Subject: Picking robot for our pouch lines

We build packing lines for food plants and need a ceiling-mounted, four-axis delta picking robot with a suction gripper. It lifts pouches of up to 0.4 kg from a moving belt and lays them, turned the right way, into trays. We expect to fit 500 a year.

The working zone is 1,200 mm across and 300 mm high over its full width. We want 100 picks a minute with the pouches, moving them 300 mm sideways, and placing that repeats within 0.5 mm. Some customers will fit their own tools, so the tool flange must follow ISO 9409-1-40-4-M6 and be rated for 6 kg. It must turn one full turn each way, at up to 4,000 degrees a second, without winding up the air line.

The robot hangs in an open steel frame, which we will drill and set in height to your drawing. Without its arms, the body must stay within a circle of 1,150 mm, because the next robot hangs beside it. The frame carries at most 180 kg per robot.

The line is hosed down every shift, so we need IP67, at 0 to 45 °C. Our control cabinet stands beside the line and holds the servo amplifiers. It supplies 200 V three-phase, and there is air at 5 bar.

The robots will be built by a general machine works that casts, machines and assembles. It cannot grind or lap gear teeth, and at this volume it will not have injection moulds or permanent casting dies made.

# The design

**What a pick asks of the arms**

A hundred picks a minute leaves 0.3 s each way. With 0.2 s of that for the 300 mm sideways, the wrist must accelerate at 4 × 0.3 / 0.2² = 30 m/s². Every kilogram on the wrist counts, so the motors stay as high up as they can.

**Reach: 420 mm arms and 950 mm rods**

The shoulder axes lie 185 mm from the centre and the lower balls 100 mm from the wrist axis. Each arm swings from 40° up to 90° down. The zone's ceiling is then 950 − 420 sin 40° = 680 mm under the shoulders. At 600 mm radius its floor is 420 + √(950² − 685²) = 1,078 mm under them. That gives 398 mm of height where 300 is asked.

Arms of 350 mm would give only 725 to 1,008 mm, or 283 mm. Rods of 850 mm would still reach, but at the rim they would lean sideways by asin(600/850) = 45°, and the cups meet the ball's neck at about 48°. At 950 mm the lean is 39°.

**Three drives inside the circle**

Each drive lies along its own shoulder axis, beside its arm, so the three stand like a pinwheel. The corners of the motor covers reach a circle of about 1,000 mm. Upright motors would fit a smaller circle, but each would need a right-angle stage, with play and losses of its own. The circle has room for motors in line with bought planetary reducers.

The motor gives 6.4 N m and 4,000 rpm. Through 31 to 1 that is 774°/s, above the 700°/s set for the arms, and 185 N m after losses. The wrist, gripper, pouch and half the rods come to about 7.8 kg, and one arm also carries the fourth motor's pod of about 6 kg. If that arm takes it all, weight included, it needs 13.8 × (30 + 9.8) × 0.42 = 231 N m. The rotor, seen through the reducer, and the arm add about 1.6 kg m² × 71 rad/s² = 114 N m. The sum of 345 N m compares with 400 N m at peak, and the reducer is rated for 450. That holds in the middle of the zone; at its rim the slanting rods ask more of one arm, which must still be worked out. Braking takes 345 − 2 × 57 = 231 N m, so a cycle averages √((345² + 231²) / 2 × 0.2 / 0.3) = 240 N m, above the 185 N m rating. The motors must give 6.4 × 240 / 185 = 8.3 N m, and more for heavier rotors and for the lift, which this sum leaves out; the average must then be measured.

The reducer's crossed roller bearing, 80 × 120 × 16, carries the overhung arm. The reducer's lost motion is under 2 arcmin, or 0.24 mm at the elbow.

**Rods that stay seated**

Hardened stainless balls of 20 mm run in open acetal cups. A closed ball joint would gain play as it wears. Here two springs at each end of a pair, with 87 N each, keep drawing the cups on. Each spring is stretched 43 mm: 43 × 1.75 + 12 = 87 N. A cross link halfway down stops the rods turning about themselves.

At 400 N m a pair can carry about 1.9 kN, low down at the zone's rim. A 16 × 2 carbon tube buckles at π² × 230,000 × 2,199 / 950² = 5.5 kN, so even one rod could take it alone.

**Turning the tool without a motor on the wrist**

The fourth motor weighs 3.4 kg, or about 6 kg with its sealed housing and shaft. On the wrist, all of that would have to follow every move at 30 m/s². On the base it would need a telescopic shaft that grows from 680 to 1,149 mm across the zone.

I hang it in a pod between one pair of rods. Its centre lies about 290 mm down the 950 mm rods, so about 0.3 × 6 = 1.8 kg counts at the wrist, and the rest loads one arm. Its shaft stays parallel to them and ends in a universal joint midway between their lower balls, so its length hardly changes. A preloaded ball spline takes up what is left.

In the zone that pair leans up to 70° from upright. Tilting the pinion by 30° brings the joint's bend down to about 44°. Stock joints end at 45°, which leaves nothing for errors, so the maker builds a joint that is free to 55°: two slim-eared stainless yokes and a 7075 block with needle cups.

The last stage is a bevel pair of 10 and 50 teeth, module 2. A spiral pair would run more quietly but needs lapping. Straight teeth only 7.2 mm wide can be milled, case-hardened and smoothed by tumbling. A ground shim sets 0.12 mm of backlash, which is 0.14° at the flange.

Before losses, the rated 9 N m asks 9 / 5 / cos 44° = 2.5 N m of a 3.2 N m motor.

**Air through the middle**

The hose runs down a rod and through the wrist's 22 mm bore, inside a fixed guide tube. A rotary elbow on the tool's axis lets the tool turn while the hose stands still.

**What is cast and what is cut**

At 500 a year, sand patterns suit the base, arms, covers, pod and wrist casing, all in A356. The base has 12 mm walls and the arms' beams 5 mm. Wide core openings double as service openings. Inside ribs feed metal to the base's heavy seats.

Flat parts are laser-cut, and round ones turned from bar: 6061 for most of the light ones, 420 stainless for the balls and the flange shaft, acetal for cups and rollers. Acetal cups are turned, which also avoids a mould. Gaskets are cut from nitrile sheet.

Motors, reducers, bearings, seals, carbon tubes, coupling, ball spline, connectors and vacuum parts are bought. So are the lifting eyes and the oil plugs, in stainless steel: hosing would wear the zinc off plated ones, and a rusted eye could drop the robot.

**Cables that move and cables that do not**

Shoulder cables stay inside the base and the motor covers. Only the pod's cables and the air hose flex, in a sleeved loop round the elbow, clamped over a bend sleeve at each end. They plug in at both ends, so they can be changed with the pod shut. Power and signal connectors on the lid differ in size and cannot be crossed.

**Building and servicing it**

Lifting eyes and stop pads go on the base first, then reducers, motors and arms. The wrist is built on the bench, where its two shims are ground to fit. Rods are bonded in a jig and hung pair by pair, each with its springs and link. The pod goes in with the last pair, before that pair's links are closed. Then come harnesses, lid, connector plate and gripper. The motor covers close last. Pins through the arms and a gauge at the flange set the encoders' zero.

**Check against the brief**

- Zone 1,200 × 300 mm: met with the present stops, with 398 mm of height at full width. It narrows further down. The stroke of the stronger stops may take 98 mm of that height at most, which must still be checked.
- 100 picks a minute: missed with these motors, to be tested with larger ones. Peak torque suffices in mid-zone but isn't shown at the rim, and the average passes the motors' rating.
- Pouches of 0.4 kg: to be tested on the 95 N cup.
- Flange rating of 6 kg: the drives can accelerate it at about 28 m/s² at peak, away from the rim; to be tested on the whole robot.
- Repeatability of 0.5 mm: to be tested.
- ISO flange, one turn each way, no winding of the hose: met, by four M6 on a 40 mm circle, a 50 mm spigot, a range of ±360° and the rotary elbow.
- 4,000°/s: met up to 25° of joint bend, where evening out the joint takes 4.9 of the motor's 7.5 N m, missed beyond. The controller slows the tool there, down to about 2,000°/s at 44°. A double joint would turn evenly but needs more room, so I ask the buyer: is that fast enough near the zone's rim?
- Circle of 1,150 mm: met, at about 1,000 with these motors. Larger ones may need longer covers, which have 75 mm to grow.
- Frame: the drawing for it must show six M16 holes and three 10 mm dowels, with the robot's pads resting 1,206.5 + 272 = 1,478.5 mm above the plane the cup picks from.
- 180 kg: to be weighed with the larger motors and stronger stops. The estimate is 161 kg without them, which leaves them 19 kg to share.
- IP67: to be tested.
- 0 to 45 °C: the cups keep 0.04 mm of play at 45 °C; the rest is to be tested.
- 200 V and 5 bar: met, by motors made for 200 V and an ejector for 5 bar. The brakes also need 24 V from the cabinet, 3 × 0.9 + 0.4 = 3.1 A, which the buyer has yet to confirm.
- 500 a year without moulds, casting dies or tooth grinding: met. The price is two shims ground for each wrist.

I see two weak spots. The stop pads are meant for the drive's peak torque, 400 / 0.12 = 3.3 kN, still to be checked against their rating, but not for a crash at full speed, which the controller must prevent. If it fails, a broken arm could fall on someone: the pads and their mounts must be made to stop a loaded arm at the motors' full speed, 774°/s with these, with a stroke still to be worked out that may cost some swing. The model that follows has neither these stops nor the larger motors yet, and both hold up its release. The universal joint has no boot and relies on small O-rings to keep its grease; if they leak under the hose, it must get one.

design.py (build123d, millimetres) builds the pieces and their assembly, and ends with product, the parts list, where each made piece names the folder of its shop programs. Its other words: bodies: what moves as one, the first standing still; joins: how the copies of a body hold; joints: a tree, each at 0 in the pose drawn; loops: pins that close a linkage; couples: gears, screws, belts and cables; springs: their two ends; order: each copy with the way it comes from, and how far; show: about six seconds of the product at work; stands: false if it is held, hung or bolted down; mounted: what a wall, door or bench holds; yearly: how many are made in a year; spec: the ratings, loads, sizes and flows of such a product; drives: what moves each axis; tools: tool points with their payload; harnesses: wires and cables with their ends, holds and runs, cut to length. Part 1 of 4:

FILE: design.py
"""Ceiling-mounted four-axis delta picking robot with a hollow wrist and a suction gripper."""
from collections import namedtuple
from functools import cache
from math import acos, asin, atan, atan2, cos, degrees, dist, hypot, pi, radians, sin, tan

from build123d import *


# ---- Skeleton
SHOULDER_Z = 1206.5  # shoulder axes over the plane that the cup picks from
SHOULDER_R = 185  # centre line to each shoulder axis
ARM_X, ARM_DROP = 418, 40  # elbow ball line: along the arm and under its middle
ARM_L, ARM_SET = hypot(ARM_X, ARM_DROP), degrees(atan2(ARM_DROP, ARM_X))
ARM_UP, ARM_DOWN = 40, 90  # range of J1 to J3 from level
ROD_L, ROD_SPAN = 950, 190  # between ball centres; between the rods of a pair
WRIST_R = 100  # wrist axis to each lower ball line
LEG_TURNS = (180, 300, 60)  # where J1, J2 and J3 point; J1 carries the wrist drive
WRIST_AT = (-95, -110, SHOULDER_Z - 965)  # middle of the six lower balls
TOOL_TURN = -14.4  # J4
THIRDS, SIDES = (0, 120, 240), (1, -1)

# ---- Shared sizes
DRAFT = 1.2
SLOPE = tan(radians(DRAFT))
LEAD, TIGHT = 0.5, 0.01  # lead-in chamfers and broken edges; interference of pins and bearing rings
GASKET_T, GASKET_GAP = 1.5, 1.25  # free and squeezed
SEAL_WASHER = (6.2, 9.9, 1)  # DIN 7603 A
RING_GROOVE = (1.6, 2.6)  # depth and width for an O-ring cord of 2
PITCH = {4: 0.7, 5: 0.8, 6: 1, 8: 1.25, 10: 1.5, 12: 1.75}
THREAD = {4: 11, 5: 11, 6: 14, 8: 16, 12: 24}  # usual depths in aluminium
CLEAR = {4: 4.5, 5: 5.5, 6: 6.6, 8: 9, 16: 17.5}
CAP_HEAD = {4: (7, 3), 5: (8.5, 4), 6: (10, 5), 8: (13, 6)}  # ISO 4762: head, key
HEX_HEAD = {4: (7, 2.8), 5: (8, 3.5), 6: (10, 4), 8: (13, 5.3)}  # ISO 4017: flats, height

# ---- Base: x runs out along a leg, y along its shoulder axis, z = 0 at the shoulder axes
BASE_WALL, BASE_PARTING = 12, 306
HOUSING_R, HOUSING_BACK, HOUSING_FRONT, HOUSING_TOP, HOUSING_ROUND = 116, 58, 204, 320, 14
CROWN_PLAN = ((128, -168), (220, -78), (220, 78))
CROWN_FLOOR, CROWN_KNEE, CROWN_TOP, CROWN_TAPER, CROWN_ROUND = 190, 243, 325, 0.52, 18
GUSSET, GUSSET_Y = ((100, 193), (226, 193), (292, 266), (293, 318.5), (100, 318.5)), 34
LUG_PLAN = ((95, 170), (300, 170), (300, 358), (170, 358))
LUG_UNDER, LUG_TOP, LUG_ROUND = 278, 315, 10
PAD_AT, PAD_SIZE, PAD_Z, PAD_ROUND, PAD_TAPER = (232, 322), (104, 44), 272, 12, 10  # rests on the frame
MOUNT_PITCH, MOUNT_SPOT, MOUNT_DOWEL = 64, 32, 10  # two M16 and a dowel in each pad
SEAT_AT, SEAT_SIZE, SEAT_TOP = (235, 325), (124, 58), 325  # raised seat of the mounting bolts
EYE_AT, SPOT_DEPTH = (235, 255), 2
RIM_R, RIM_IN, RIM_BACK, RIM_FACE = 119, 94, 186, 212  # seat of the motor cover
TUBE_R, TUBE_IN, TUBE_LAND, RIB_T = 91, 74, 16, 9  # seat of the reducer
FEED_W, FEED_T = 60, 28  # two inside ribs lead the melt down, from the lug to the rim and from the gusset to stop and seat; thick with their wall
FEED_BACK = ((140, 50), (205, 50), (205, 175), (278, 262), (278, HOUSING_TOP), (214, HOUSING_TOP), (214, 244), (140, 208))
HATCH_R, HATCH_IN, HATCH_UNDER, HATCH_Z, HATCH_SCREW_R = 175, 145, 304, 330, 162
STOP_R, STOP_Y, OVERRUN = 120, 36, 2  # a dog of the arm meets its pad so many degrees past the range
STOP_PAD, STOP_THREAD, STOP_LUG_T = (30, 20), 11, 26
HUB_RING_FACE = 55  # a low ring on each housing faces the hub
STOP_LUG = ((103, 19), (137, 19), (137, 58), (100, 98), (84, 98), (84, 62), (103, 58))  # along the dog, y
ZERO_R, ZERO_PIN, ZERO_DEPTH = 126, 8, 14  # for mastering, a pin passes through the upper dog into the base when the arm is level
CLIP_Y, CLIP_STAND = 120, 20  # where the pod's cable leaves the base

# ---- Lid, connector plate and battery box
LID_T, LID_WINDOW, LID_WINDOW_ROUND = 8, (124, 170), 8
PLATE_SIZE, PLATE_T, PLATE_SCREW = (160, 206), 12, (71, 94)
PLATE_THREAD = 8.2  # blind, so that no water follows them in
Bulkhead = namedtuple("Bulkhead", "at pitch cut")  # middle; length between the screws; length of the cut-out
POWER, SIGNAL = Bulkhead((38, 0), 130, 112), Bulkhead((-38, 25), 83, 65)  # housings of sizes 24 B and 10 B, so the plugs cannot be crossed
BULKHEAD_W, BULKHEAD_PITCH, BULKHEAD_CUT, INSERT_DROP = 43, 32, 35, 14
AIR_AT, AIR_SEAL, EARTH_AT, EARTH_BOSS = (-38, -62), (12.7, 18, 1.5), (0, 72), (-55, -15, CROWN_FLOOR + BASE_WALL + 5)
TOOTHED_WASHER, SPRING_WASHER = (5.3, 10, 1), (5.1, 9.2, 1.2)  # DIN 6798 A and DIN 127 B, as tightened
EARTH_LUG, LUG_BARREL = (5.3, 9.5, 0.8), (4.9, 7.3, 17.8)  # ring; barrel: diameter, from, to
BLOCK_AT, BLOCK_SIZE, BLOCK_FOOT, BLOCK_SCREW, BLOCK_PITCH = (-2, 4), (22, 44, 18), 5, 28, (10, 8)  # shares the battery out to the encoders
BATTERY_X, BATTERY_BOX, BATTERY_H, BATTERY_SCREW, BATTERY_HOLE = -114, 62, 58, 39, 12
CELL_D, CELL_L, BATTERY_CAP_H, BATTERY_RING = 26, 50, 10, 18
LID_Z = HATCH_Z + GASKET_GAP
PLATE_Z = LID_Z + LID_T + GASKET_GAP

# ---- Shoulder drive: z runs along the shoulder axis from the middle of the arm, y is up
OUTPUT_D, OUTPUT_FACE, OUTPUT_SCREW_R, OUTPUT_DOWEL = 100, 48, 40, 8  # circle and spigot of ISO 9409-1-80, with eleven M8
CASE_D, CASE_FRONT, CASE_SEAT, CASE_BACK = 140, 58, 140, 150
CASE_FLANGE_D, CASE_PILOT_D, CASE_SCREW_R, RING_D = 179, 150, 82, 110
CASE_RING, PILOT_RING, CASE_SCREW_SINK, CASE_THREAD = CASE_SEAT - 6, CASE_BACK + 4, (11, 20), 17
MAIN_SEAL, MAIN_BEARING, MAIN_BEARING_Z = (100, 120, 12), (80, 120, 16), 72
SHOULDER_RATIO, LAST_STAGE = 31, 4
SEALANT_DEPTH = 6  # a bead shuts the gap between the reducer and its cored tunnel
ADAPTER_FLOOR, ADAPTER_FLAT, ADAPTER_BORE, OIL_PLUG_R, PLUG_THREAD = 178, 87, 42, 71, 11
INPUT_SEAL, INPUT_SEAL_Z = (35, 52, 7), 187
MOTOR_FACE, MOTOR_SQUARE, MOTOR_FLANGE_T, MOTOR_L = 205, 130, 12, 170
MOTOR_PILOT_D, MOTOR_PILOT_L, MOTOR_SCREW_R = 110, 6, 72.5
MOTOR_SHAFT_D, MOTOR_SHAFT_END, SUN_END = 22, 163, 136
POWER_SOCKET, ENCODER_SOCKET = (0, 97, 325), (34, 84, 372)
ADAPTER_CLIP_X, CLIP_Z = 13, 191

# ---- Cable clamps and glands
CLIP_WALL, CLIP_FOOT, CLIP_W, CLIP_GAP = 2.3, 1.6, 12, 8  # gap: from the screw to the cable
MOTOR_CLIP, ENCODER_CLIP, POD_CLIP = 10, 6, 20
POD_BUNDLE, SLEEVE_TIP, SLEEVE_L, SLEEVE_BEAD = 15, 17.5, 60, (24, 3)  # a tapered sleeve spreads the bend at each clamp of the pod's cable
GLAND_D, GLAND_FLATS, GLAND_H, GLAND_THREAD, GLAND_MOUTH, GLAND_SEAT = 32, 36, 31, 8, 22, 44  # M32 x 1.5
GLAND_SEAL, GLAND_SEAL_Z = (28, 12), 16
BASE_SEAL_HOLES = {"power": (0, 4.8, 8.1), "signal": (4.6, -3.6, 6.1), "air": (-4.6, -3.6, 6)}  # x, y, jacket: 2 or more of rubber between and round them
POD_SEAL_HOLES = {"power": BASE_SEAL_HOLES["power"], "signal": (0, -5.8, 6.1)}

# ---- Motor cover: z = 0 on its gasket face
COVER_RISE = 66  # between the centres of its two round ends
COVER_FLANGE_T, COVER_SEAT, COVER_SCREW_R = 14, 9, 109
COVER_SPOT = (15, 1.5)  # spot face under each bolt head: diameter, depth
COVER_R, COVER_L, COVER_TAPER, COVER_ROUND, COVER_WALL = 98, 220, 2.8, 30, 5

# ---- Upper arm: x runs out along the arm, y along the shoulder axis
HUB_R, HUB_CAP_FACE, HUB_BACK, HUB_BLEND = 103, -43, 53, 4
HUB_WALL, HUB_WEB, HUB_BOSS, HUB_BOSS_R = 7, 43, 35, 54
HUB_CAP_R, HUB_CAP_T, HUB_SCREW_R = 102, 3, 92
ARM_ROWS = (  # x, z, lean, half width, half height
    (74, 0, 0, 38, 66), (104, 0, 0, 38, 49), (140, 0, 0, 36.5, 41), (190, 0, 0, 34, 36), (245, 0, 0, 31, 32), (300, 0, 0, 28, 28),
    (348, 0, 0, 26, 25), (383, -3, 18, 27, 23), (407, -16, 45, 31, 19), (ARM_X, -ARM_DROP, 75, 36, 14))
ARM_WALL, CORE_PLUG_X, CORE_PLUG_Z = 5, 335, 24
TEE_HALF, TEE_R = 63, (18, 14)
DOG_ANGLE, DOG_R, DOG_W = 35, 136, 22  # a dog over the arm and one under it
CREST, CREST_HALF = ((345, 10), (391, 30), (430, -16), (412, -28)), 9  # rib over the knee

# ---- Ball joints and rods: z runs up the rod from the elbow ball
BALL_D, NECK_D, NECK_BLEND, NECK_END = 20, 9, 5, 16
BAR_D, BAR_GROOVE, DOG_SCREW_L = 21, (16, 4.1), 10
STUD_COLLAR, STUD_FLATS, STUD_THREAD, STUD_RELIEF = (16, 7), (13, 12), 16, (7.8, 3)
HEAD_R, HEAD_BLEND, HEAD_FACE, HEAD_FLAT = 15, 12, 1.5, 17
LINER_D, LINER_ROUND, LINER_TIGHT, BALL_PLAY = 24, 10, 0.09, 0.04
LINER_BORE = BALL_D + BALL_PLAY + LINER_TIGHT + 0.05  # the press fit closes the seat by its interference, and warmth by 0.05 more
SHANK_D, SHANK_L, POD_SHANK_L = 20, 132, 178
TUBE_D, TUBE_WALL, POD_TUBE_WALL, BOND_L, BOND_GAP = 16, 2, 4, 42, 0.1  # walls, bonded length and gap
SPRING_AT, HANGER_AT, LINK_AT = 74, 118, 488
PIN_D, PIN_HALF, PIN_GROOVE, PIN_GROOVE_D, PIN_GROOVE_W = 6, 23, 20.1, 5, 0.8
PIN_COLLAR = 7.8  # a cone that stops the pin in a countersink
SPRING_X, SPRING_D, SPRING_WIRE, SPRING_COILS = 17.3, 13, 2, 60
ROLLER_D, ROLLER_ROOT, ROLLER_GROOVE = 12, 9, 2.5
SPRING_L, SPRING_HOOK = ROD_SPAN + ROLLER_ROOT, 10.5  # fitted, inside the hooks, which go round the far side of the rollers; what each hook adds beside its roller
SPRING_SHANK = 6.5  # straight wire between the coils and each hook, which leaves the hook open for its roller
SPRING_FREE = (SPRING_COILS + 1) * SPRING_WIRE + 2 * (SPRING_SHANK + SPRING_HOOK)  # 156 inside the hooks: 43 of stretch at 1.75 N/mm and 12 N wound in give 87 N
SPRING_BODY = SPRING_L - 2 * SPRING_HOOK
LINK_X, LINK_T, LINK_W, LINK_BUSH = 17, 3, 20, 8
LINK_SPACER_Y, LINK_SPACER_D, LINK_SPACER_THREAD, LINK_SLOT = 68, 8, 11, (36, 36, 7)  # slot: place, length, width
PIVOT_FACE = LINK_X - 1.1
COLLAR_D, SUPPORT_D, SUPPORT_FLAT = 22, 30, 8
PIVOT_BUSH, SUPPORT_BUSH = (PIN_D, LINK_BUSH, LINK_T + 1, 12), (16, 18, 17, 24)  # bore, outside, length, flange
LINK_SLIDER, SLIDER_FLATS = (PIN_D + 0.03, 11, LINK_T + 1, 14), 8.5  # the pod link's pivot on its second rod slides, so that the springs seat the cups
LINK_FLOAT, WINDOW_PLAY, WINDOW_ROUND = (-0.25, 2.25), 0.06, 2.1  # outward and inward

# ---- Motor pod: z runs up along the rods, 0 on the motor's face
POD_AT = 352
POD_COVER_L, POD_ROUND, POD_WALL, POD_CHAMFER = 167, 16, 4, 31
NOSE_ROWS = ((0, 124, 100, 30), (-20, 119, 96, 31), (-42, 104, 85, 32), (-60, 82, 69, 29), (-74, 48, 46, 21))  # z, width, depth, corner
NOSE_L, NOSE_PLATE, NOSE_FLOOR, NOSE_BOSS = -NOSE_ROWS[-1][0], 10, 9, (30, 17)
POD_SCREW, POD_FLANGE, POD_FLUTE = (49, 33), 12, 14  # a flute down each corner leads to a screw
POD_THREAD, POD_SLEEVE, SLEEVE_DEPTH = 15, (4.3, 6, 8), 4.3  # two dowel sleeves locate the cover on the nose
POD_LIP, POD_WINDOW, POD_RING = 6, (82, 9), (87, 12)  # the cover bears metal to metal, over an O-ring in the nose; side and corner
HANGER_T, HANGER_W, HANGER_FOOT, HANGER_SCREW, HANGER_PAD, HANGER_DOWEL, HANGER_BLEND = 20, 18, (62, 8), 24, 2, 6, 9
POD_PAD_X, POD_PAD = 6.5, (37, 66)
HANGER_SEAT = POD_COVER_L + HANGER_PAD
HANGER_H = POD_AT - HANGER_AT - HANGER_SEAT
STAY_T, STAY_W, STAY_RADIUS, STAY_KNEE = 3, 22, 4, 31  # the strip that carries the cable's clamp
STAY_LEGS = ((45, 80), (25, 30))  # bend and length, along its underside
STAY_SCREW, STAY_FOOT, STAY_EAR = (18, 21), (13, 56), (16, 26)
NECK_RING = (15.5, 24, 5.5)
J4_SQUARE, J4_L, J4_PILOT_D, J4_SCREW_R, J4_FLANGE_T = 80, 122, 70, 45, 8
J4_SHAFT_D, J4_SHAFT_L, J4_MAGNETS, J4_STACK_Z = 19, 35, (38, 64), 20
J4_SOCKETS, J4_SOCKET_DEPTH = (22, 26), 20  # the motor's two sockets face the gland's port, so far in
COUPLING_D, COUPLING_TOP, COUPLING_HUB, COUPLING_L = 44, -19, 15, 34
POD_NECK_D, POD_NECK_SEAT, POD_NECK_BORE, POD_NECK_HEAD = 15.97, 15, 11, (24, -153, -169)  # head: diameter, top, end
NECK_BEARING, NECK_BEARING_Z, POD_SEAL = (10, 19, 5), -161, (10, 19, 7)  # 6800
SPLINE_D, SPLINE_TOP, SPLINE_END, SPLINE_RACE = 10, -37, -234, (1, 50)  # ball spline, size 10; race: radius, length
SLIDER_AT, SLIDER_D, SLIDER_L, SLIDER_CONE = 528, 25, 73, 10  # the hub that holds the spline's nut
SLIDER_SEAL, SLIDER_WELL, NUT_D, NUT_L, NUT_TOP = (10, 22, 7), (11, 65), 19, 47, -8
NUT_KEY, NUT_KEY_DEPTHS, SLIDER_RELIEF = (10, 3, 3), (1.8, 1.35), (22.2, -41.5, -38.5)  # DIN 6885; run-out of the keyway
DRIVE_TUBE_D, DRIVE_TUBE_WALL, DRIVE_TUBE_TOP, DRIVE_TUBE_END, SPIGOT_L = 14, 1, SLIDER_AT + SLIDER_L, 38, 10

# ---- Wide-angle universal joint: z = 0 at its centre. It is free to 55 degrees, where stock joints end at 45
YOKE_D, YOKE_L, YOKE_BORE, YOKE_FLOOR, YOKE_PIN = 38, 30, 10, 18, 24
YOKE_HUB, YOKE_FLATS, YOKE_ROOT, YOKE_BLEND, EAR_R, EAR_L = 20, 18, 3, 8, 6, 13
CROSS_BLOCK, NEEDLE_CUP, JOINT_PIN, THRUST_WASHER = (25, 25, 12), (4, 8, 8), (4, 13.8), (4.3, 9, 0.8)  # BK0408; DIN 5402
CROSS_FACE, CROSS_BORE = CROSS_BLOCK[0] / 2, NEEDLE_CUP[1] - 0.03  # drawn cups sit tighter in light metal
EAR_FACE = CROSS_FACE + THRUST_WASHER[2] + 0.03

# ---- Wrist: x points to J1, z = 0 at the ball centres
CASING_R, CASING_TOP, CASING_FOOT = 60, 8, -102
CHAMBER_R, CHAMBER_TOP, CHAMBER_MOUTH, CHAMBER_LIP = 55, 1, 104, -86
WING_BOWL = ((62, CASING_FOOT), (62, -99), (104, -72), (132, -16), (132, 15), (82, 15), (66, 3), (58, 5), (52, CASING_TOP))  # radius, z
WING_PLAN, WING_TOP, WING_LEAN, WING_RAKE, WING_BLEND, WING_WALL, WING_FLOOR = ((30, 24), (110, 64)), 14, 5, 7, 14, 10, 57
STUD_SEAT, STUD_BOSS_R, STUD_BOSS_IN = 64, 12, 46
CAP_UNDER, CAP_END, CAP_SPIGOT, CAP_RING, CAP_BOSS_D, CAP_SCREW_R = -114, -120, -95, -98.7, 102, 56
DRAIN_AT, DRAIN_Z, DRAIN_HOLE, WRIST_PLUGS = (69, 0), -104, (13, 26), ((-20, 35), (-20, -35))
LEVEL_AT, LEVEL_DEPTH = (64, 30, -76), 22  # the bolt that sets the oil's level
WING_PAD, WING_PAD_Z = (88, 33), -83  # the casting is located on these
GUIDE_D, GUIDE_BORE, GUIDE_END, GUIDE_MOUTH = 20, 16, -60, 5  # a fixed tube keeps the hose off the turning bore
GUIDE_SEAT, GUIDE_TOP, GUIDE_FLANGE, GUIDE_FLATS, GUIDE_SCREW = 11, 14, 66, 26, 29
FLANGE_Z, FLANGE_D, FLANGE_SCREW_R, FLANGE_RECESS, FLANGE_DOWEL, WRIST_BORE = -126, 50, 20, 25, 6, 22  # ISO 9409-1-40-4-M6
FLANGE_THREAD, DOWEL_DEPTH, RECESS_DEPTH = 11, 8, 6
ZERO_HOLE = (44, 0)  # for mastering, a gauge joins this hole in the cap to the dowel hole of the flange
LOW_BEARING, LOW_BEARING_Z, LOW_SEAL = (50, 65, 7), -107, (50, 72, 8)
TOP_BEARING, TOP_BEARING_Z, TOP_LAND, TOP_SEAL, SHIM_T = (30, 42, 7), -12, 36, (28, 40, 7), 2
GEAR_BORE, GEAR_HUB_D, GEAR_SEAT, GEAR_KEY, GEAR_TIGHT = 35, 48, -94, (22, 8, 7), 0.02
KEY_DEPTHS = (4, 3.3)  # depths of DIN 6885; the key is one size under, as the shaft is hollow

MODULE, PINION_TEETH, GEAR_TEETH, SHAFT_ANGLE, TOOTH_SHIFT, BACKLASH, TOOTH_FACE = 2, 10, 50, 30, 0.4, 0.12, 7.2  # growth and ovality in the quench take 0.07 of the backlash at most
ADDENDUM_MOST = 1.2  # in modules: it leaves the pinion a tip land of 1, with a tough core under the case
WRIST_RATIO = GEAR_TEETH / PINION_TEETH
PINION_CONE = atan(sin(radians(SHAFT_ANGLE)) / (WRIST_RATIO + cos(radians(SHAFT_ANGLE))))
GEAR_CONE = radians(SHAFT_ANGLE) - PINION_CONE
CONE_L = MODULE * GEAR_TEETH / 2 / sin(GEAR_CONE)
GEAR_HEEL = CONE_L * cos(GEAR_CONE) - WRIST_R / tan(radians(SHAFT_ANGLE))
PINION_HEEL = CONE_L * cos(PINION_CONE) - WRIST_R / sin(radians(SHAFT_ANGLE))

# ---- Pinion cartridge: z runs up the pinion, 0 at the universal joint
PINION_BEARING, PINION_BEARING_Z, PINION_SEAL, PINION_COLLAR = (12, 28, 8), (-78, -54), (12, 28, 7), 16
CARTRIDGE_D, CARTRIDGE_TOP, CARTRIDGE_SEAT, CARTRIDGE_END = 35, -31, -36, -80
CARTRIDGE_FLANGE, CARTRIDGE_FLATS, CARTRIDGE_SCREW, CARTRIDGE_RING_Z = 56, 38, 23, -41
PINION_ROOM, CARTRIDGE_GROOVE, CENTRE_HOLE = (29, -93), (1.2, 2), 2
GUTTER_W, GUTTER_ROOF = 9, PINION_ROOM[1] + 3  # a cored gutter leads the oil from the face of the cap to the drain; its roof lies in the pinion's room
PINION_CLIP, CARTRIDGE_CLIP, GEAR_CLIP = (11.5, 1.1), (29.4, 1.3), (33, 1.6)  # grooves to DIN 471 and 472
CIRCLIP_Z = PINION_BEARING_Z[1] + PINION_BEARING[2]

BRACKET, BRACKET_WALL, BRACKET_RECESS = (116, 60, 35), 5, 1.5
BRACKET_HOLES, BRACKET_WINDOW, TIE_HOLE = ((-34, 20), (0, 23), (34, 20)), 44, (-19, 9, 6)
TOOL_PLATE, TOOL_SCREW_X = (120, 62, 12), 50
EJECTOR, EJECTOR_SCREW_X, EJECTOR_PORT, PORT_PLUG_X, PORT_PLUG_L = (36, 24, 44), 12, 24, 8, 5
FITTING_L, GROMMET_BORE = 24, 19
SWIVEL_THREAD, SWIVEL_NECK, SWIVEL_TOP, SWIVEL_REACH = 12, 6, 24, 21  # rotary elbow on the axis of J4
BRACKET_MIDDLE, BRACKET_CEILING = BRACKET_RECESS - BRACKET[2] / 2, BRACKET_RECESS - BRACKET_WALL
SILENCER, CUP_D, CUP_H = (13, 62), 60, 20
TOOL_PLATE_Z = BRACKET_RECESS - BRACKET[2] - TOOL_PLATE[2]

UP, DOWN = (Align.CENTER, Align.CENTER, Align.MIN), (Align.CENTER, Align.CENTER, Align.MAX)
ALONG_Y = Plane((0, 0, 0), x_dir=(-1, 0, 0), z_dir=(0, 1, 0)).location
FLIP = Rot(180, 0, 0)


def polar(r, angle):
    return r * cos(radians(angle)), r * sin(radians(angle))


def circle_of(r, count, start=0):
    return [polar(r, start + k * 360 / count) for k in range(count)]


def corners(x, y):
    return [(x, y), (-x, y), (-x, -y), (x, -y)]


def on(points, z, frame=Location(), flip=False):
    """Places on a face at height z of a frame; their z points out of the face."""
    return [frame * Pos(x, y, z) * (FLIP if flip else Location()) for x, y in points]


# ---- Hole patterns and frames that two pieces share
COVER_SCREWS = [polar(COVER_SCREW_R, a) for a in (210, 270, 330)] + [(x, y + COVER_RISE) for x, y in (polar(COVER_SCREW_R, a) for a in (0, 60, 120, 180))]
CASE_SCREWS, MOTOR_SCREWS = circle_of(CASE_SCREW_R, 8, 22.5), circle_of(MOTOR_SCREW_R, 4, 45)
OIL_PLUGS = [polar(OIL_PLUG_R, a) for a in (90, 180, 270)]  # vent, fill, drain
OUTPUT_PIN, *OUTPUT_SCREWS = circle_of(OUTPUT_SCREW_R, 12)
HUB_SCREWS, HATCH_SCREWS = circle_of(HUB_SCREW_R, 6, 30), circle_of(HATCH_SCREW_R, 12, 15)
PLATE_SCREWS = corners(*PLATE_SCREW) + [p for s in SIDES for p in ((s * PLATE_SCREW[0], 0), (0, s * PLATE_SCREW[1]))]
SOCKET_SCREWS = [(size.at[0] + x, size.at[1] + y) for size in (POWER, SIGNAL) for x, y in corners(BULKHEAD_PITCH / 2, size.pitch / 2)]
BATTERY_SCREWS = [(BATTERY_X, s * BATTERY_SCREW) for s in SIDES]
BLOCK_SCREWS = [(BLOCK_AT[0], BLOCK_AT[1] + s * BLOCK_SCREW) for s in SIDES]
STAY_SCREWS, GUIDE_SCREWS = [(STAY_SCREW[0], s * STAY_SCREW[1]) for s in SIDES], [(0, s * GUIDE_SCREW) for s in SIDES]
MOUNT_HOLES = [(PAD_AT[0] + s * MOUNT_PITCH / 2, PAD_AT[1]) for s in SIDES]
POD_SCREWS, J4_SCREWS = corners(*POD_SCREW), circle_of(J4_SCREW_R, 4, 45)
HANGER_SCREWS, CARTRIDGE_SCREWS = [(0, s * HANGER_SCREW) for s in SIDES], [(0, s * CARTRIDGE_SCREW) for s in SIDES]
CAP_SCREWS, FLANGE_SCREWS, FLANGE_PIN = circle_of(CAP_SCREW_R, 6, 30), circle_of(FLANGE_SCREW_R, 4, 45), (FLANGE_SCREW_R, 0)
TOOL_SCREWS, EJECTOR_SCREWS = [(s * TOOL_SCREW_X, 0) for s in SIDES], [(s * EJECTOR_SCREW_X, 0) for s in SIDES]
LINK_PIVOTS, LINK_SPACERS = [(0, k * ROD_SPAN / 2) for k in (1, -1, 0)], [(0, s * LINK_SPACER_Y) for s in SIDES]
BASE_LEGS = [Rot(0, 0, a) for a in THIRDS]
BASE_AXES = [leg * Pos(SHOULDER_R, 0, 0) * ALONG_Y for leg in BASE_LEGS]
STOP_DOGS = ((ARM_SET + ARM_UP + OVERRUN + DOG_ANGLE, 1), (ARM_SET - ARM_DOWN - OVERRUN - DOG_ANGLE, -1))  # where each dog stops, and which way it was going
STOP_SEATS = [(leg * Pos(SHOULDER_R, 0, 0) * Rot(0, -a, 0) * Pos(0, 0, s * (DOG_W / 2 + STOP_PAD[1])), s) for leg in BASE_LEGS for a, s in STOP_DOGS]
STOP_FACES = [seat * Pos(STOP_R, STOP_Y) * Rot(0, 90 + 90 * s, 0) for seat, s in STOP_SEATS]
EYE_FACES = [leg * Pos(*EYE_AT, LUG_TOP - SPOT_DEPTH) for leg in BASE_LEGS]
MOUNT_FACES = [p for leg in BASE_LEGS for p in on(MOUNT_HOLES, SEAT_TOP - SPOT_DEPTH, leg)]
DOWEL_FACES = [leg * Pos(*PAD_AT, SEAT_TOP) for leg in BASE_LEGS]
MOUNT_SOLES, DOWEL_SOLES = ([p for leg in BASE_LEGS for p in on(points, PAD_Z, leg, flip=True)] for points in (MOUNT_HOLES, [PAD_AT]))
BASE_ZERO, ARM_ZERO = polar(ZERO_R, 180 - ARM_SET - DOG_ANGLE), polar(ZERO_R, 180 - DOG_ANGLE)
ZERO_FACES = [axis * Pos(*BASE_ZERO, HOUSING_BACK - 2) * FLIP for axis in BASE_AXES]
CLIP_FACE = BASE_LEGS[2] * Pos(SHOULDER_R, CLIP_Y, 0) * Rot(0, -90 - DRAFT, 0) * Pos(2, 0, HOUSING_R)
POD_GLAND_FACE = Pos(NOSE_ROWS[0][1] / 2 - POD_COVER_L * SLOPE - POD_CHAMFER / 2, 0, POD_COVER_L - POD_CHAMFER / 2) * Rot(0, 45, 0)
J4_SOCKET_FACE = POD_GLAND_FACE * Pos(0, 0, -J4_SOCKET_DEPTH)
STUD_FACES = [leg * Pos(WRIST_R, s * STUD_SEAT, 0) * Rot(-90 * s, 0, 0) for leg in BASE_LEGS for s in SIDES]
PINION_AXIS = Pos(WRIST_R, 0, 0) * Rot(0, SHAFT_ANGLE, 0)
LEVEL_FACE = Pos(LEVEL_AT) * Rot(-90, 0, 0)
ADAPTER_CLIP_FACES = [Pos(-s * ADAPTER_CLIP_X, ADAPTER_FLAT, CLIP_Z) * Rot(-90, 0, 0) for s in SIDES]
STAY_ROOT = Pos(STAY_KNEE, 0, 0) * Rot(0, -STAY_LEGS[0][0], 0)
STAY_ELBOW = STAY_ROOT * Pos(STAY_LEGS[0][1], 0, 0) * Rot(0, -STAY_LEGS[1][0], 0)
STAY_TIP = STAY_ELBOW * Pos(STAY_LEGS[1][1], 0, 0)
STAY_CLIP_FACE = STAY_TIP * Pos(-STAY_EAR[0] / 2, -POD_CLIP / 2 - CLIP_GAP) * Rot(0, 0, 90) * FLIP
CROSS_ARMS = [Rot(0, 0, a) * Rot(0, 90, 0) for a in (0, 180, 90, 270)]
BAR_SCREW_FACE = Pos(ARM_X, 0, -ARM_DROP - TEE_R[0]) * FLIP
GROMMET_FACE = Pos(0, -BRACKET[1] / 2, BRACKET_MIDDLE) * Rot(90, 0, 0)
SWIVEL_PORT = Pos(0, -SWIVEL_REACH, BRACKET_MIDDLE) * Rot(90, 0, 0)
CORE_PLUG_FACE = Pos(CORE_PLUG_X, 0, CORE_PLUG_Z)
HANGER_SOLE = Pos(0, -HANGER_H, HANGER_T / 2) * Rot(90, 0, 0)
PORT_PLUG_FACES = [Pos(s * PORT_PLUG_X, -EJECTOR[1] / 2, -EJECTOR_PORT) * Rot(90, 0, 0) for s in SIDES]
NUT_KEY_SEAT = Pos(NUT_D / 2 - NUT_KEY_DEPTHS[0], 0, NUT_TOP - NUT_L / 2) * Rot(0, 90, 0)
GEAR_KEY_SEAT = Pos(GEAR_BORE / 2 - KEY_DEPTHS[0], 0, (GEAR_SEAT + GEAR_HEEL) / 2) * Rot(0, 90, 0)


# ======== Features that many pieces use


def disc(d, z0, z1, mode=Mode.ADD):
    with Locations((0, 0, min(z0, z1))):
        Cylinder(d / 2, abs(z1 - z0), align=UP, mode=mode)


def holes(places, d, depth):
    with Locations(*places), Locations((0, 0, 0.5)):
        Cylinder(d / 2, depth + 0.5, align=DOWN, mode=Mode.SUBTRACT)


def countersinks(places, d):
    """Breaks the edge at the mouth of each hole."""
    with Locations(*places):
        Cone(d / 2 - 2 * LEAD, d / 2 + 4 * LEAD, 6 * LEAD, mode=Mode.SUBTRACT)


def tap_drill(d, pitch=None):
    return round(d - (pitch or PITCH[d]) + 0.01, 1)


def tapped(places, d, depth=None):
    """Blind threads, with two pitches of core hole under them."""
    depth = depth or THREAD[d]
    core, end = tap_drill(d) / 2, -depth - 2 * PITCH[d]
    hole = turned([(0, 0.5), (0, end), (core, end), (core, -depth), (d / 2, -depth), (d / 2, 0.5)])
    with Locations(*places):
        add(hole, mode=Mode.SUBTRACT)


def turned(profile):
    """A solid of revolution about z from (radius, z) corners."""
    with BuildPart() as part:
        with BuildSketch(Plane.XZ):
            with BuildLine():
                Polyline(*profile, close=True)
            make_face()
        revolve(axis=Axis.Z)
    return part.part


def lead_in(part, *rims, size=LEAD):
    """Chamfers the round edges about z that are given as (diameter, z)."""
    rounds = part.edges().filter_by(GeomType.CIRCLE)
    chamfer([e for e in rounds for d, z in rims if abs(e.radius - d / 2) < 0.04 and (e.arc_center - Vector(0, 0, z)).length < 0.01], size)


def groove(root, outside, z0, z1):
    add(make_ring(min(root, outside), max(root, outside), z1 - z0).moved(Pos(0, 0, z0)), mode=Mode.SUBTRACT)


def keyseat(floor, key):
    with BuildSketch(Plane(floor), mode=Mode.PRIVATE) as slot:
        SlotOverall(*key[:2])
    extrude(slot.sketch, key[2], mode=Mode.SUBTRACT)


def pin_hole(place):
    """The seat of a pivot pin, countersunk from both sides; place is its middle."""
    r, half, cone = PIN_D / 2, SHANK_D / 2, (PIN_COLLAR - PIN_D) / 2
    side = [(r, half - cone), (r + cone + 1, half + 1), (0, half + 1)]
    add(place * turned([(x, -z) for x, z in side[::-1]] + side), mode=Mode.SUBTRACT)


def ring_groove(d, z, size=RING_GROOVE):
    groove(d - 2 * size[0], d + 1, z - size[1] / 2, z + size[1] / 2)


@cache
def make_ring(bore, outside, length):
    with BuildPart() as ring:
        disc(outside, 0, length)
        disc(bore, 0, length, Mode.SUBTRACT)
    return ring.part


def cover_outline(r):
    with BuildSketch() as outline, Locations((0, COVER_RISE / 2)):
        SlotCenterToCenter(COVER_RISE, 2 * r, rotation=90)
    return outline.sketch


def punched(points, d):
    with Locations(*points):
        Circle(d / 2, mode=Mode.SUBTRACT)


# ======== Base


@cache
def housing_body(wall=0):
    """One drive housing, or with a wall the room in it."""
    r, top = HOUSING_R - wall, HOUSING_TOP - wall
    x, z = polar(r, -DRAFT)
    wide = x + (top - z) * SLOPE
    with BuildPart() as body:
        with BuildSketch(Plane.XZ):
            with BuildLine():
                ThreePointArc((SHOULDER_R - x, z), (SHOULDER_R, -r), (SHOULDER_R + x, z))
                Polyline((SHOULDER_R + x, z), (SHOULDER_R + wide, top), (SHOULDER_R - wide, top), (SHOULDER_R - x, z))
            make_face()
        extrude(amount=2 * HOUSING_FRONT, dir=(0, 1, 0))
        split(bisect_by=Plane((0, HOUSING_BACK + wall, 0), z_dir=(0, 1, SLOPE)))
        split(bisect_by=Plane((0, HOUSING_FRONT - wall, 0), z_dir=(0, -1, SLOPE)))
        fillet([e for e in body.edges() if abs(e.center().Z - z) > 0.01], wall / 3 or HOUSING_ROUND)
    return body.part


@cache
def crown_body(wall=0):
    """The middle of the base, which ties the three housings together, or the room in it."""
    plan = [(leg * Pos(x, y)).position for leg in BASE_LEGS for x, y in CROWN_PLAN]
    reach = CROWN_PLAN[1][0]
    levels = ((CROWN_FLOOR + wall, CROWN_TAPER * reach - wall / 4), (CROWN_KNEE + 0.6 * wall, reach - wall), (CROWN_TOP - wall, reach - wall + 3))
    rings = [[p * size / reach + Vector(0, 0, z) for p in plan] for z, size in levels]
    facets = [[a[k - 1], a[k], b[k], b[k - 1]] for a, b in zip(rings, rings[1:]) for k in range(len(plan))]
    with BuildPart() as body:
        add(Solid(Shell([Face(Wire.make_polygon(f)) for f in [rings[0][::-1], *facets, rings[-1]]])))
        fillet(body.edges(), CROWN_ROUND - wall)
    return body.part


@cache
def lug_body(stock=0):
    with BuildPart() as lug:
        with BuildSketch(Plane.XY.offset(LUG_TOP)) as plan:
            Polygon(*LUG_PLAN, align=None)
            fillet(plan.vertices(), 2 * LUG_ROUND)
        extrude(amount=LUG_UNDER - LUG_TOP, taper=2)
        fillet(lug.faces().filter_by(Plane.XY).edges(), LUG_ROUND)
        with BuildSketch(Plane.XY.offset(LUG_UNDER)), Locations(PAD_AT):
            RectangleRounded(*PAD_SIZE, PAD_ROUND)
        extrude(amount=PAD_Z - stock - LUG_UNDER, taper=PAD_TAPER)
        if not stock:
            chamfer(lug.edges().group_by(Axis.Z)[0], LEAD)
        with BuildSketch(Plane.XY.offset(BASE_PARTING)), Locations(SEAT_AT):
            RectangleRounded(*SEAT_SIZE, 2 * LUG_ROUND)
        extrude(amount=SEAT_TOP - BASE_PARTING, taper=3)
        fillet(lug.edges().group_by(Axis.Z)[-1], 3)
    return lug.part


@cache
def gusset_body():
    with BuildPart() as gusset:
        with BuildSketch(Plane.XZ) as side:
            Polygon(*GUSSET, align=None)
            fillet(side.vertices(), 12)
        extrude(amount=HOUSING_BACK + 20, dir=(0, 1, 0))
        split(bisect_by=Plane((0, GUSSET_Y, BASE_PARTING), z_dir=(0, 1, SLOPE)))
        fillet(gusset.faces().sort_by(Axis.Y)[0].edges(), 8)
    return gusset.part


@cache
def base_body(stock=0):
    """The outside of the base; stock is left on the faces that are machined."""
    with BuildPart() as rim:
        extrude(cover_outline(RIM_R).moved(Pos(0, 0, RIM_BACK)), RIM_FACE + stock - RIM_BACK)
        chamfer(rim.edges().group_by(Axis.Z)[0], 5)
        if not stock:
            chamfer(rim.edges().group_by(Axis.Z)[-1], LEAD)
    with BuildPart() as stop:
        with BuildSketch() as side:
            Polygon(*STOP_LUG, align=None)
            fillet(side.vertices().group_by(Axis.Y)[0] + side.vertices().group_by(Axis.X)[-1], 12)
        extrude(amount=STOP_LUG_T / 2, both=True)
    with BuildPart() as base:
        add(crown_body())
        for limb in (housing_body(), lug_body(stock), gusset_body()):
            with Locations(*BASE_LEGS):
                add(limb)
        with Locations(*BASE_AXES):
            disc(2 * HUB_R, HUB_RING_FACE, HOUSING_BACK + 6)
        add([axis * rim.part for axis in BASE_AXES] + [seat * Pos(0, 0, s * STOP_LUG_T / 2) * stop.part for seat, s in STOP_SEATS])
        with Locations((0, 0, LUG_TOP)):
            Cone(HATCH_R + 1.5, HATCH_R - stock / 10, HATCH_Z + stock - LUG_TOP, align=UP)
        if not stock:
            lead_in(base, (2 * HATCH_R, HATCH_Z))
    return base.part


@cache
def base_room(stock=0, prints=1):
    """The cored room in the base, with its seven openings carried out by prints."""
    land = CASE_SEAT - TUBE_LAND
    with BuildPart() as seat:
        disc(2 * TUBE_R, HOUSING_BACK, CASE_SEAT + stock)
        with Locations(*[Rot(0, 0, a) * Pos(HOUSING_R - BASE_WALL, 0, HOUSING_BACK) for a in (0, 180, 270)]):
            Box(40, RIB_T, CASE_SEAT - HOUSING_BACK - 4, align=UP)
        with BuildSketch(Plane.XY.offset(HOUSING_BACK)):  # the boss for the zero pin runs into the seat, which feeds it
            SlotCenterPoint(Vector(BASE_ZERO) * (ZERO_R + TUBE_R) / (2 * ZERO_R), BASE_ZERO, 3 * ZERO_PIN)
        extrude(amount=ZERO_DEPTH + 6)
    with BuildPart() as rim:
        extrude(cover_outline(RIM_R).moved(Pos(0, 0, RIM_BACK + 2)), 40)
    with BuildPart() as window:
        extrude(cover_outline(RIM_IN).moved(Pos(0, 0, RIM_BACK - 10)), RIM_FACE - RIM_BACK + 10 + prints)
    with BuildPart() as feeds:
        with BuildSketch(Plane.XZ.offset(-HUB_RING_FACE)) as side:
            Polygon(*FEED_BACK, align=None)
            fillet(side.vertices(), 12)
        extrude(amount=FEED_T, dir=(0, 1, 0))
        fillet(feeds.faces().sort_by(Axis.Y)[-1].edges(), 6)
        with BuildSketch(Plane.XY.offset(RIM_IN)), Locations((SHOULDER_R, HOUSING_FRONT + 3)):
            RectangleRounded(FEED_W, 2 * FEED_T, 4)
        extrude(amount=HOUSING_TOP - RIM_IN)
    front, bore = HOUSING_BACK - 4 - prints, CASE_D / 2 - stock
    tunnel = turned([(0, front), (TUBE_IN, front), (TUBE_IN, land - 4), (bore, land + stock), (bore, CASE_BACK), (0, CASE_BACK)])
    with BuildPart() as chamber:
        add(housing_body(BASE_WALL))
        add([BASE_AXES[0] * seat.part, BASE_AXES[0] * rim.part, *feeds.solids()], mode=Mode.SUBTRACT)
        add([BASE_AXES[0] * tunnel, BASE_AXES[0] * window.part])
    with BuildPart() as room:
        add(crown_body(BASE_WALL))
        add([leg * chamber.part for leg in BASE_LEGS])
        disc(2 * HATCH_R, HATCH_UNDER - 3, HATCH_Z, Mode.SUBTRACT)
        with Locations(Pos(EARTH_BOSS) * Pos(0, 0, stock)):
            Cone(12, 9 - stock / 2, 6 + stock, align=DOWN, mode=Mode.SUBTRACT)
        disc(2 * HATCH_IN, HATCH_UNDER - 10, HATCH_Z + prints)
    return room.part


@cache
def make_base():
    with BuildPart() as base:
        add(base_body())
        add(base_room(), mode=Mode.SUBTRACT)
        with Locations(*[axis * Pos(0, 0, CASE_SEAT) for axis in BASE_AXES]):
            Cone(CASE_D / 2 - 1, CASE_D / 2 + 1, 2, align=DOWN, mode=Mode.SUBTRACT)
        tapped([p for axis in BASE_AXES for p in on(CASE_SCREWS, CASE_SEAT, axis)], 6, CASE_THREAD)
        tapped([p for axis in BASE_AXES for p in on(COVER_SCREWS, RIM_FACE, axis)] + on(HATCH_SCREWS, HATCH_Z), 6)
        with Locations(*MOUNT_FACES, *EYE_FACES):
            Cylinder(MOUNT_SPOT / 2, 10, align=UP, mode=Mode.SUBTRACT)
        holes(MOUNT_FACES, CLEAR[16], SEAT_TOP - PAD_Z)
        holes(DOWEL_FACES, MOUNT_DOWEL, SEAT_TOP - PAD_Z + 1)
        countersinks([face * Pos(0, 0, SPOT_DEPTH) for face in MOUNT_FACES + EYE_FACES], MOUNT_SPOT)
        countersinks(MOUNT_FACES + MOUNT_SOLES, CLEAR[16])
        countersinks(DOWEL_FACES + DOWEL_SOLES, MOUNT_DOWEL)
        countersinks([Pos(0, 0, HATCH_Z)], 2 * HATCH_IN)
        tapped(EYE_FACES, 12)
        tapped([CLIP_FACE, Pos(EARTH_BOSS)], 5)
        holes(STOP_FACES, CLEAR[8], STOP_LUG_T + 1)
        holes(ZERO_FACES, ZERO_PIN, ZERO_DEPTH)
        holes([Pos(0, 0, CROWN_FLOOR) * FLIP], GLAND_D, BASE_WALL + 1)
    return base.part


def lid_outline():
    with BuildSketch() as outline:
        Circle(HATCH_R)
        RectangleRounded(*LID_WINDOW, LID_WINDOW_ROUND, mode=Mode.SUBTRACT)
        punched([(BATTERY_X, 0)], BATTERY_HOLE)
    return outline.sketch


def make_lid():
    with BuildPart() as lid:
        extrude(lid_outline(), LID_T)
        chamfer(lid.faces().filter_by(Plane.XY).edges(), LEAD)
        holes(on(HATCH_SCREWS, LID_T), CLEAR[6], LID_T)
        holes(on(PLATE_SCREWS + BATTERY_SCREWS, LID_T), 5, LID_T)
    return lid.part


def make_lid_gasket():
    with BuildPart() as gasket:
        with BuildSketch():
            Circle(HATCH_R - 1)
            Circle(HATCH_IN + 3, mode=Mode.SUBTRACT)
            punched(HATCH_SCREWS, 7)
        extrude(amount=GASKET_T)
    return gasket.part


def make_connector_plate():
    with BuildPart() as plate:
        with BuildSketch():
            RectangleRounded(*PLATE_SIZE, 9)
            for size in (POWER, SIGNAL):
                with Locations(size.at):
                    RectangleRounded(BULKHEAD_CUT, size.cut, 3, mode=Mode.SUBTRACT)
            punched(PLATE_SCREWS, CLEAR[5])
            punched([AIR_AT], 12)
        extrude(amount=PLATE_T)
        tapped(on(SOCKET_SCREWS, PLATE_T) + on(BLOCK_SCREWS, 0, flip=True), 4, PLATE_THREAD)
        tapped(on([EARTH_AT], 0, flip=True), 5, PLATE_THREAD)
    return plate.part


def make_plate_gasket():
    with BuildPart() as gasket:
        with BuildSketch():
            RectangleRounded(*PLATE_SIZE, 9)
            RectangleRounded(*LID_WINDOW, LID_WINDOW_ROUND, mode=Mode.SUBTRACT)
            punched(PLATE_SCREWS, 6)
        extrude(amount=GASKET_T)
    return gasket.part


# ======== Shoulders


@cache
def cover_dome(wall=0):
    """The dome of a motor cover, or with a wall the room in it."""
    with BuildPart() as dome:
        for z in (-10 if wall else 1, COVER_L - wall):
            with BuildSketch(Plane.XY.offset(z)):
                add(cover_outline(COVER_R - wall - z * tan(radians(COVER_TAPER))))
        loft(ruled=True)
        fillet(dome.edges().group_by(Axis.Z)[-1], COVER_ROUND - wall)
    return dome.part


def cover_body(stock=0):
    with BuildPart() as cover:
        for z in (-stock, COVER_FLANGE_T):
            with BuildSketch(Plane.XY.offset(z)):
                add(cover_outline(RIM_R - z * tan(radians(COVER_TAPER))))
        loft(ruled=True)
        fillet(cover.edges().group_by(Axis.Z)[-1], 3)
        add(cover_dome())
        fillet([e for e in cover.faces().filter_by(Plane.XY).sort_by(Axis.Z)[1].inner_wires()[0].edges()], 3)
        with BuildPart(mode=Mode.PRIVATE) as notch:  # a sunk seat for each bolt, open to the rim
            with BuildSketch(Plane.XY.offset(COVER_FLANGE_T + 4)), Locations((10, 0)):
                SlotCenterToCenter(20, 17)
            extrude(amount=COVER_SEAT + COVER_SPOT[1] - COVER_FLANGE_T - 4, taper=5)
        add([Pos(x, y) * Rot(0, 0, degrees(atan2(y - COVER_RISE * (y > 0), x))) * notch.part for x, y in COVER_SCREWS], mode=Mode.SUBTRACT)
    return cover.part


def make_motor_cover():
    with BuildPart() as cover:
        add(cover_body())
        add(cover_dome(COVER_WALL), mode=Mode.SUBTRACT)
        holes(on(COVER_SCREWS, COVER_SEAT + COVER_SPOT[1]), *COVER_SPOT)
        holes(on(COVER_SCREWS, COVER_SEAT), CLEAR[6], COVER_SEAT)
    return cover.part


def make_cover_gasket():
    with BuildPart() as gasket:
        with BuildSketch():
            add(cover_outline(RIM_R - 1))
            add(cover_outline(RIM_IN + 1), mode=Mode.SUBTRACT)
            punched(COVER_SCREWS, 7)
        extrude(amount=GASKET_T)
    return gasket.part


def make_motor_adapter():  # closes the reducer's oil bath and carries the motor
    recess = MOTOR_FACE - MOTOR_PILOT_L - 1
    with BuildPart() as adapter:
        disc(CASE_FLANGE_D, CASE_BACK, MOTOR_FACE)
        disc(CASE_PILOT_D, CASE_BACK, ADAPTER_FLOOR, Mode.SUBTRACT)
        disc(ADAPTER_BORE, CASE_BACK, MOTOR_FACE, Mode.SUBTRACT)
        disc(INPUT_SEAL[1], INPUT_SEAL_Z, MOTOR_FACE, Mode.SUBTRACT)
        disc(MOTOR_PILOT_D, recess, MOTOR_FACE, Mode.SUBTRACT)
        lead_in(adapter, (CASE_PILOT_D, CASE_BACK), (MOTOR_PILOT_D, MOTOR_FACE), (INPUT_SEAL[1], recess), (CASE_FLANGE_D, CASE_BACK), (CASE_FLANGE_D, MOTOR_FACE), size=0.8)
        with Locations((0, ADAPTER_FLAT + 5, ADAPTER_FLOOR)):
            Box(60, 10, 40, align=UP, mode=Mode.SUBTRACT)
        holes(on(CASE_SCREWS, MOTOR_FACE), CLEAR[6], MOTOR_FACE - CASE_BACK)
        holes(on(CASE_SCREWS, MOTOR_FACE), *CASE_SCREW_SINK)
        tapped(on(MOTOR_SCREWS, MOTOR_FACE), 8)
        holes(on(OIL_PLUGS, MOTOR_FACE), 9, MOTOR_FACE - ADAPTER_FLOOR + 3)
        holes(on(OIL_PLUGS, MOTOR_FACE), 10, PLUG_THREAD)  # M10 x 1
        tapped(ADAPTER_CLIP_FACES, 5)
    return adapter.part


# ======== Upper arms


def arm_loft(rows, wall=0):
    rings = [[(Pos(x, 0, z) * Rot(0, lean, 0) * Pos(0, (wide - wall) * sin(k * pi / 8), (high - wall) * cos(k * pi / 8))).position for k in range(2, 18)] for x, z, lean, wide, high in rows]
    return Solid.make_loft([Wire([Edge.make_spline(ring, periodic=True, parameters=list(range(17)))]) for ring in rings])

def drafted_round(r, z0, z1, slope=SLOPE):
    """A round boss that is widest at z = 0, the parting."""
    return turned([(0, z0), (r + z0 * slope, z0), (r, 0), (r - z1 * slope, z1), (0, z1)])


@cache
def arm_body(stock=0):
    with BuildPart() as dog:  # meets the stop pads
        with BuildSketch(), Locations((HUB_R, 0)):
            RectangleRounded(2 * (DOG_R - HUB_R + STOP_Y * SLOPE), DOG_W + 2 * STOP_Y * SLOPE, 4)
        extrude(amount=HUB_BACK - 0.5, taper=DRAFT)
    with BuildPart() as crest:
        with BuildSketch(Plane.XZ) as side:
            Polygon(*CREST[::-1], align=None)
            fillet(side.vertices(), 5)
        extrude(amount=CREST_HALF, both=True, taper=12)
    with BuildPart() as arm:
        add(ALONG_Y * drafted_round(HUB_R, HUB_CAP_FACE - stock, HUB_BACK + stock))
        add(arm_loft(ARM_ROWS))
        add([ALONG_Y * Rot(0, 0, 180 + s * DOG_ANGLE) * Pos(0, 0, -0.5) * dog.part for s in SIDES])
        fillet([e for e in arm.edges() if e.geom_type != GeomType.CIRCLE and e.length > 10 and all(abs(hypot((e @ t).X, (e @ t).Z) - HUB_R) < 1.5 for t in (0, 1))], HUB_BLEND)
        add(Pos(ARM_X, 0, -ARM_DROP) * ALONG_Y * Rot(0, 0, -60) * drafted_round(TEE_R[0], -TEE_HALF, TEE_HALF, (TEE_R[0] - TEE_R[1]) / TEE_HALF))
        add(crest.part)
    return arm.part


@cache
def arm_room(stock=0, prints=1):
    mouth, r = HUB_CAP_FACE - stock - prints, HUB_R - HUB_WALL - 1
    with BuildPart() as pocket:
        add(turned([(0, mouth), (r, mouth), (r - 1, HUB_WEB), (HUB_BOSS_R + 6, HUB_WEB), (HUB_BOSS_R, HUB_BOSS), (HUB_BOSS_R - 1, HUB_BOSS - stock), (0, HUB_BOSS - stock)]))
        fillet(pocket.edges().filter_by(GeomType.CIRCLE).group_by(Axis.Z)[-1], 5)
        with Locations(*on(HUB_SCREWS, mouth)):
            Cylinder(7, HUB_CAP_FACE + 22 - mouth, align=UP, mode=Mode.SUBTRACT)
    with BuildPart() as room:
        add(ALONG_Y * pocket.part)
        add(arm_loft([(x, z, lean, wide, high - 3 * (x < HUB_R + 10)) for x, z, lean, wide, high in ARM_ROWS[:-2]], ARM_WALL))
        holes([CORE_PLUG_FACE], 28, 11)  # a boss for the plug where the core's second print comes out
    return room.part


@cache
def make_upper_arm():
    bar_ends = [Pos(ARM_X, s * TEE_HALF, -ARM_DROP) * Rot(-90 * s, 0, 0) for s in SIDES]
    with BuildPart() as arm:
        add(arm_body())
        add(arm_room(), mode=Mode.SUBTRACT)
        add(ALONG_Y * turned([(0, OUTPUT_FACE), (OUTPUT_D / 2, OUTPUT_FACE), (OUTPUT_D / 2, HUB_BACK - LEAD), (OUTPUT_D / 2 + LEAD + 1, HUB_BACK + 1), (0, HUB_BACK + 1)]), mode=Mode.SUBTRACT)
        holes(on(OUTPUT_SCREWS, OUTPUT_FACE, ALONG_Y), CLEAR[8], OUTPUT_FACE - HUB_BOSS + 1)
        holes(on([OUTPUT_PIN], OUTPUT_FACE, ALONG_Y), OUTPUT_DOWEL + 0.03, OUTPUT_FACE - HUB_BOSS + 1)
        holes(on([ARM_ZERO], HUB_BACK, ALONG_Y), ZERO_PIN, HUB_BACK + 1)
        tapped(on(HUB_SCREWS, HUB_CAP_FACE, ALONG_Y, flip=True), 5)
        holes(bar_ends[:1], BAR_D, 2 * TEE_HALF + 1)
        with Locations(*bar_ends):
            Cone(BAR_D / 2 - LEAD, BAR_D / 2 + LEAD, 2 * LEAD, align=DOWN, mode=Mode.SUBTRACT)
        holes([BAR_SCREW_FACE], 6, 12)
        holes([CORE_PLUG_FACE * Pos(0, 0, 3)], 16, 16)  # M16 x 1.5
    return arm.part


def make_hub_cap():
    with BuildPart() as cap:
        with BuildSketch():
            Circle(HUB_CAP_R)
            punched(HUB_SCREWS, CLEAR[5])
        extrude(amount=HUB_CAP_T)
    return cap.part


def make_hub_gasket():
    with BuildPart() as gasket:
        with BuildSketch():
            Circle(HUB_CAP_R - 1)
            Circle(HUB_SCREW_R - 7, mode=Mode.SUBTRACT)
            punched(HUB_SCREWS, 6)
        extrude(amount=GASKET_T)
    return gasket.part


# ======== Ball joints and rods


def ball_on_neck(ball_r, neck_r, blend, rest):
    """A ball at the origin that blends into a neck toward -z; rest: the corners from there on."""
    lean = degrees(acos((neck_r + blend) / (ball_r + blend)))
    waist = (neck_r, polar(ball_r + blend, -lean)[1])
    with BuildPart() as part:
        with BuildSketch(Plane.XZ):
            with BuildLine():
                ThreePointArc((0, ball_r), (ball_r, 0), polar(ball_r, -lean))
                RadiusArc(polar(ball_r, -lean), waist, -blend)
                Polyline(waist, *rest, (0, rest[-1][1]), (0, ball_r))
            make_face()
        revolve(axis=Axis.Z)
    return part.part


def make_elbow_bar():
    seat, reach = BAR_D / 2 - 0.015, ROD_SPAN / 2 - TEE_HALF
    half = ball_on_neck(BALL_D / 2, NECK_D / 2, NECK_BLEND, [(NECK_D / 2, -NECK_END), (seat, 1 - reach), (seat, -ROD_SPAN / 2)])
    with BuildPart() as bar:
        add([Pos(0, 0, ROD_SPAN / 2) * half, FLIP * Pos(0, 0, ROD_SPAN / 2) * half])
        groove(BAR_GROOVE[0], BAR_D + 1, -BAR_GROOVE[1] / 2, BAR_GROOVE[1] / 2)  # for the set screw
    return bar.part


def make_ball_stud():  # M10, screwed in with thread lock
    seat, collar = STUD_SEAT - ROD_SPAN / 2, STUD_COLLAR[0] / 2
    end = seat - STUD_THREAD
    with BuildPart() as stud:
        add(ball_on_neck(BALL_D / 2, NECK_D / 2, NECK_BLEND, [(NECK_D / 2, -NECK_END), (collar, seat + STUD_COLLAR[1]), (collar, seat), (5, seat), (5, end + 1), (4, end)]))
        groove(STUD_RELIEF[0], 11, seat - STUD_RELIEF[1], seat)
        with Locations(*[(0, s * (STUD_FLATS[0] / 2 + 2), seat) for s in SIDES]):
            Box(20, 4, STUD_FLATS[1], align=UP, mode=Mode.SUBTRACT)
    return stud.part


def liner_form(d):
    """The seat of a socket liner."""
    with BuildPart() as seat:
        disc(d, -LINER_D / 2, HEAD_FACE)
        fillet(seat.edges().group_by(Axis.Z)[0], LINER_ROUND)
    return seat.part


def socket_end(length, pins):
    with BuildPart() as end:
        add(ball_on_neck(HEAD_R, SHANK_D / 2, HEAD_BLEND, [(SHANK_D / 2, -length)]).rotate(Axis.Z, 90))
        disc(TUBE_D + BOND_GAP, -length, BOND_L - length, Mode.SUBTRACT)
        lead_in(end, (SHANK_D, -length), (TUBE_D + BOND_GAP, -length))
        with BuildSketch(Plane.YZ), Locations((HEAD_FACE, -HEAD_FLAT - LINER_ROUND)):
            RectangleRounded(40, 80, LINER_ROUND, align=(Align.MIN, Align.MIN))
        extrude(amount=HEAD_R + 1, both=True, mode=Mode.SUBTRACT)
        add(ALONG_Y * liner_form(LINER_D), mode=Mode.SUBTRACT)
        for z in pins:
            pin_hole(Pos(0, 0, -z) * Rot(0, 90, 0))
    return end.part


def make_socket_end():
    return socket_end(SHANK_L, [SPRING_AT])


def make_pod_socket_end():
    return socket_end(POD_SHANK_L, [SPRING_AT, HANGER_AT])


def make_socket_liner():  # a straight land past the ball's middle takes the rod's load without lifting the cup off
    with BuildPart() as liner:
        add(liner_form(LINER_D + LINER_TIGHT))
        Sphere(LINER_BORE / 2, arc_size2=0, align=DOWN, mode=Mode.SUBTRACT)
        disc(LINER_BORE, 0, HEAD_FACE, Mode.SUBTRACT)
    return liner.part


def trunnion(root):
    """A pivot from z = root outward, with the groove for its E-clip."""
    with BuildPart() as pivot:
        disc(PIN_D - 0.04, root, PIN_HALF)
        lead_in(pivot, (PIN_D, PIN_HALF))
        groove(PIN_GROOVE_D, PIN_D + 1, PIN_GROOVE, PIN_GROOVE + PIN_GROOVE_W)
    return [pivot.part, FLIP * pivot.part]


def make_pivot_pin():
    tight, loose, half = PIN_D / 2 + TIGHT, PIN_D / 2 - 0.02, SHANK_D / 2
    with BuildPart() as pin:
        add(turned([(0, -half), (loose, -half), (tight, 1 - half), (tight, half + tight - PIN_COLLAR / 2), (PIN_COLLAR / 2 - 0.2, half - 0.2), (PIN_COLLAR / 2 - 0.2, half), (0, half)]))
        add(trunnion(half))
    return pin.part


def make_spring_roller():
    with BuildPart() as roller:
        disc(ROLLER_D, SHANK_D / 2 + 0.1, PIN_GROOVE - 0.1)
        disc(PIN_D + 0.1, 0, PIN_HALF, Mode.SUBTRACT)
        groove(ROLLER_ROOT, ROLLER_D + 1, SPRING_X - ROLLER_GROOVE / 2, SPRING_X + ROLLER_GROOVE / 2)
    return roller.part


def make_rod_spring():  # the envelope of the stretched coils and both shanks; the coiler turns up a hook beyond each end
    return make_ring(SPRING_D - 2 * SPRING_WIRE, SPRING_D, SPRING_BODY)


def make_hanger_spacer():
    return make_ring(PIN_D + 0.1, ROLLER_D, PIVOT_FACE - SHANK_D / 2 - 0.1)


def make_rod_collar():
    with BuildPart() as collar:
        disc(COLLAR_D, -PIVOT_FACE, PIVOT_FACE)
        chamfer(collar.edges().filter_by(GeomType.CIRCLE), 4)
        add(trunnion(PIVOT_FACE))
        Cylinder((TUBE_D + BOND_GAP) / 2, 2 * COLLAR_D, rotation=(0, 90, 0), mode=Mode.SUBTRACT)
    return collar.part
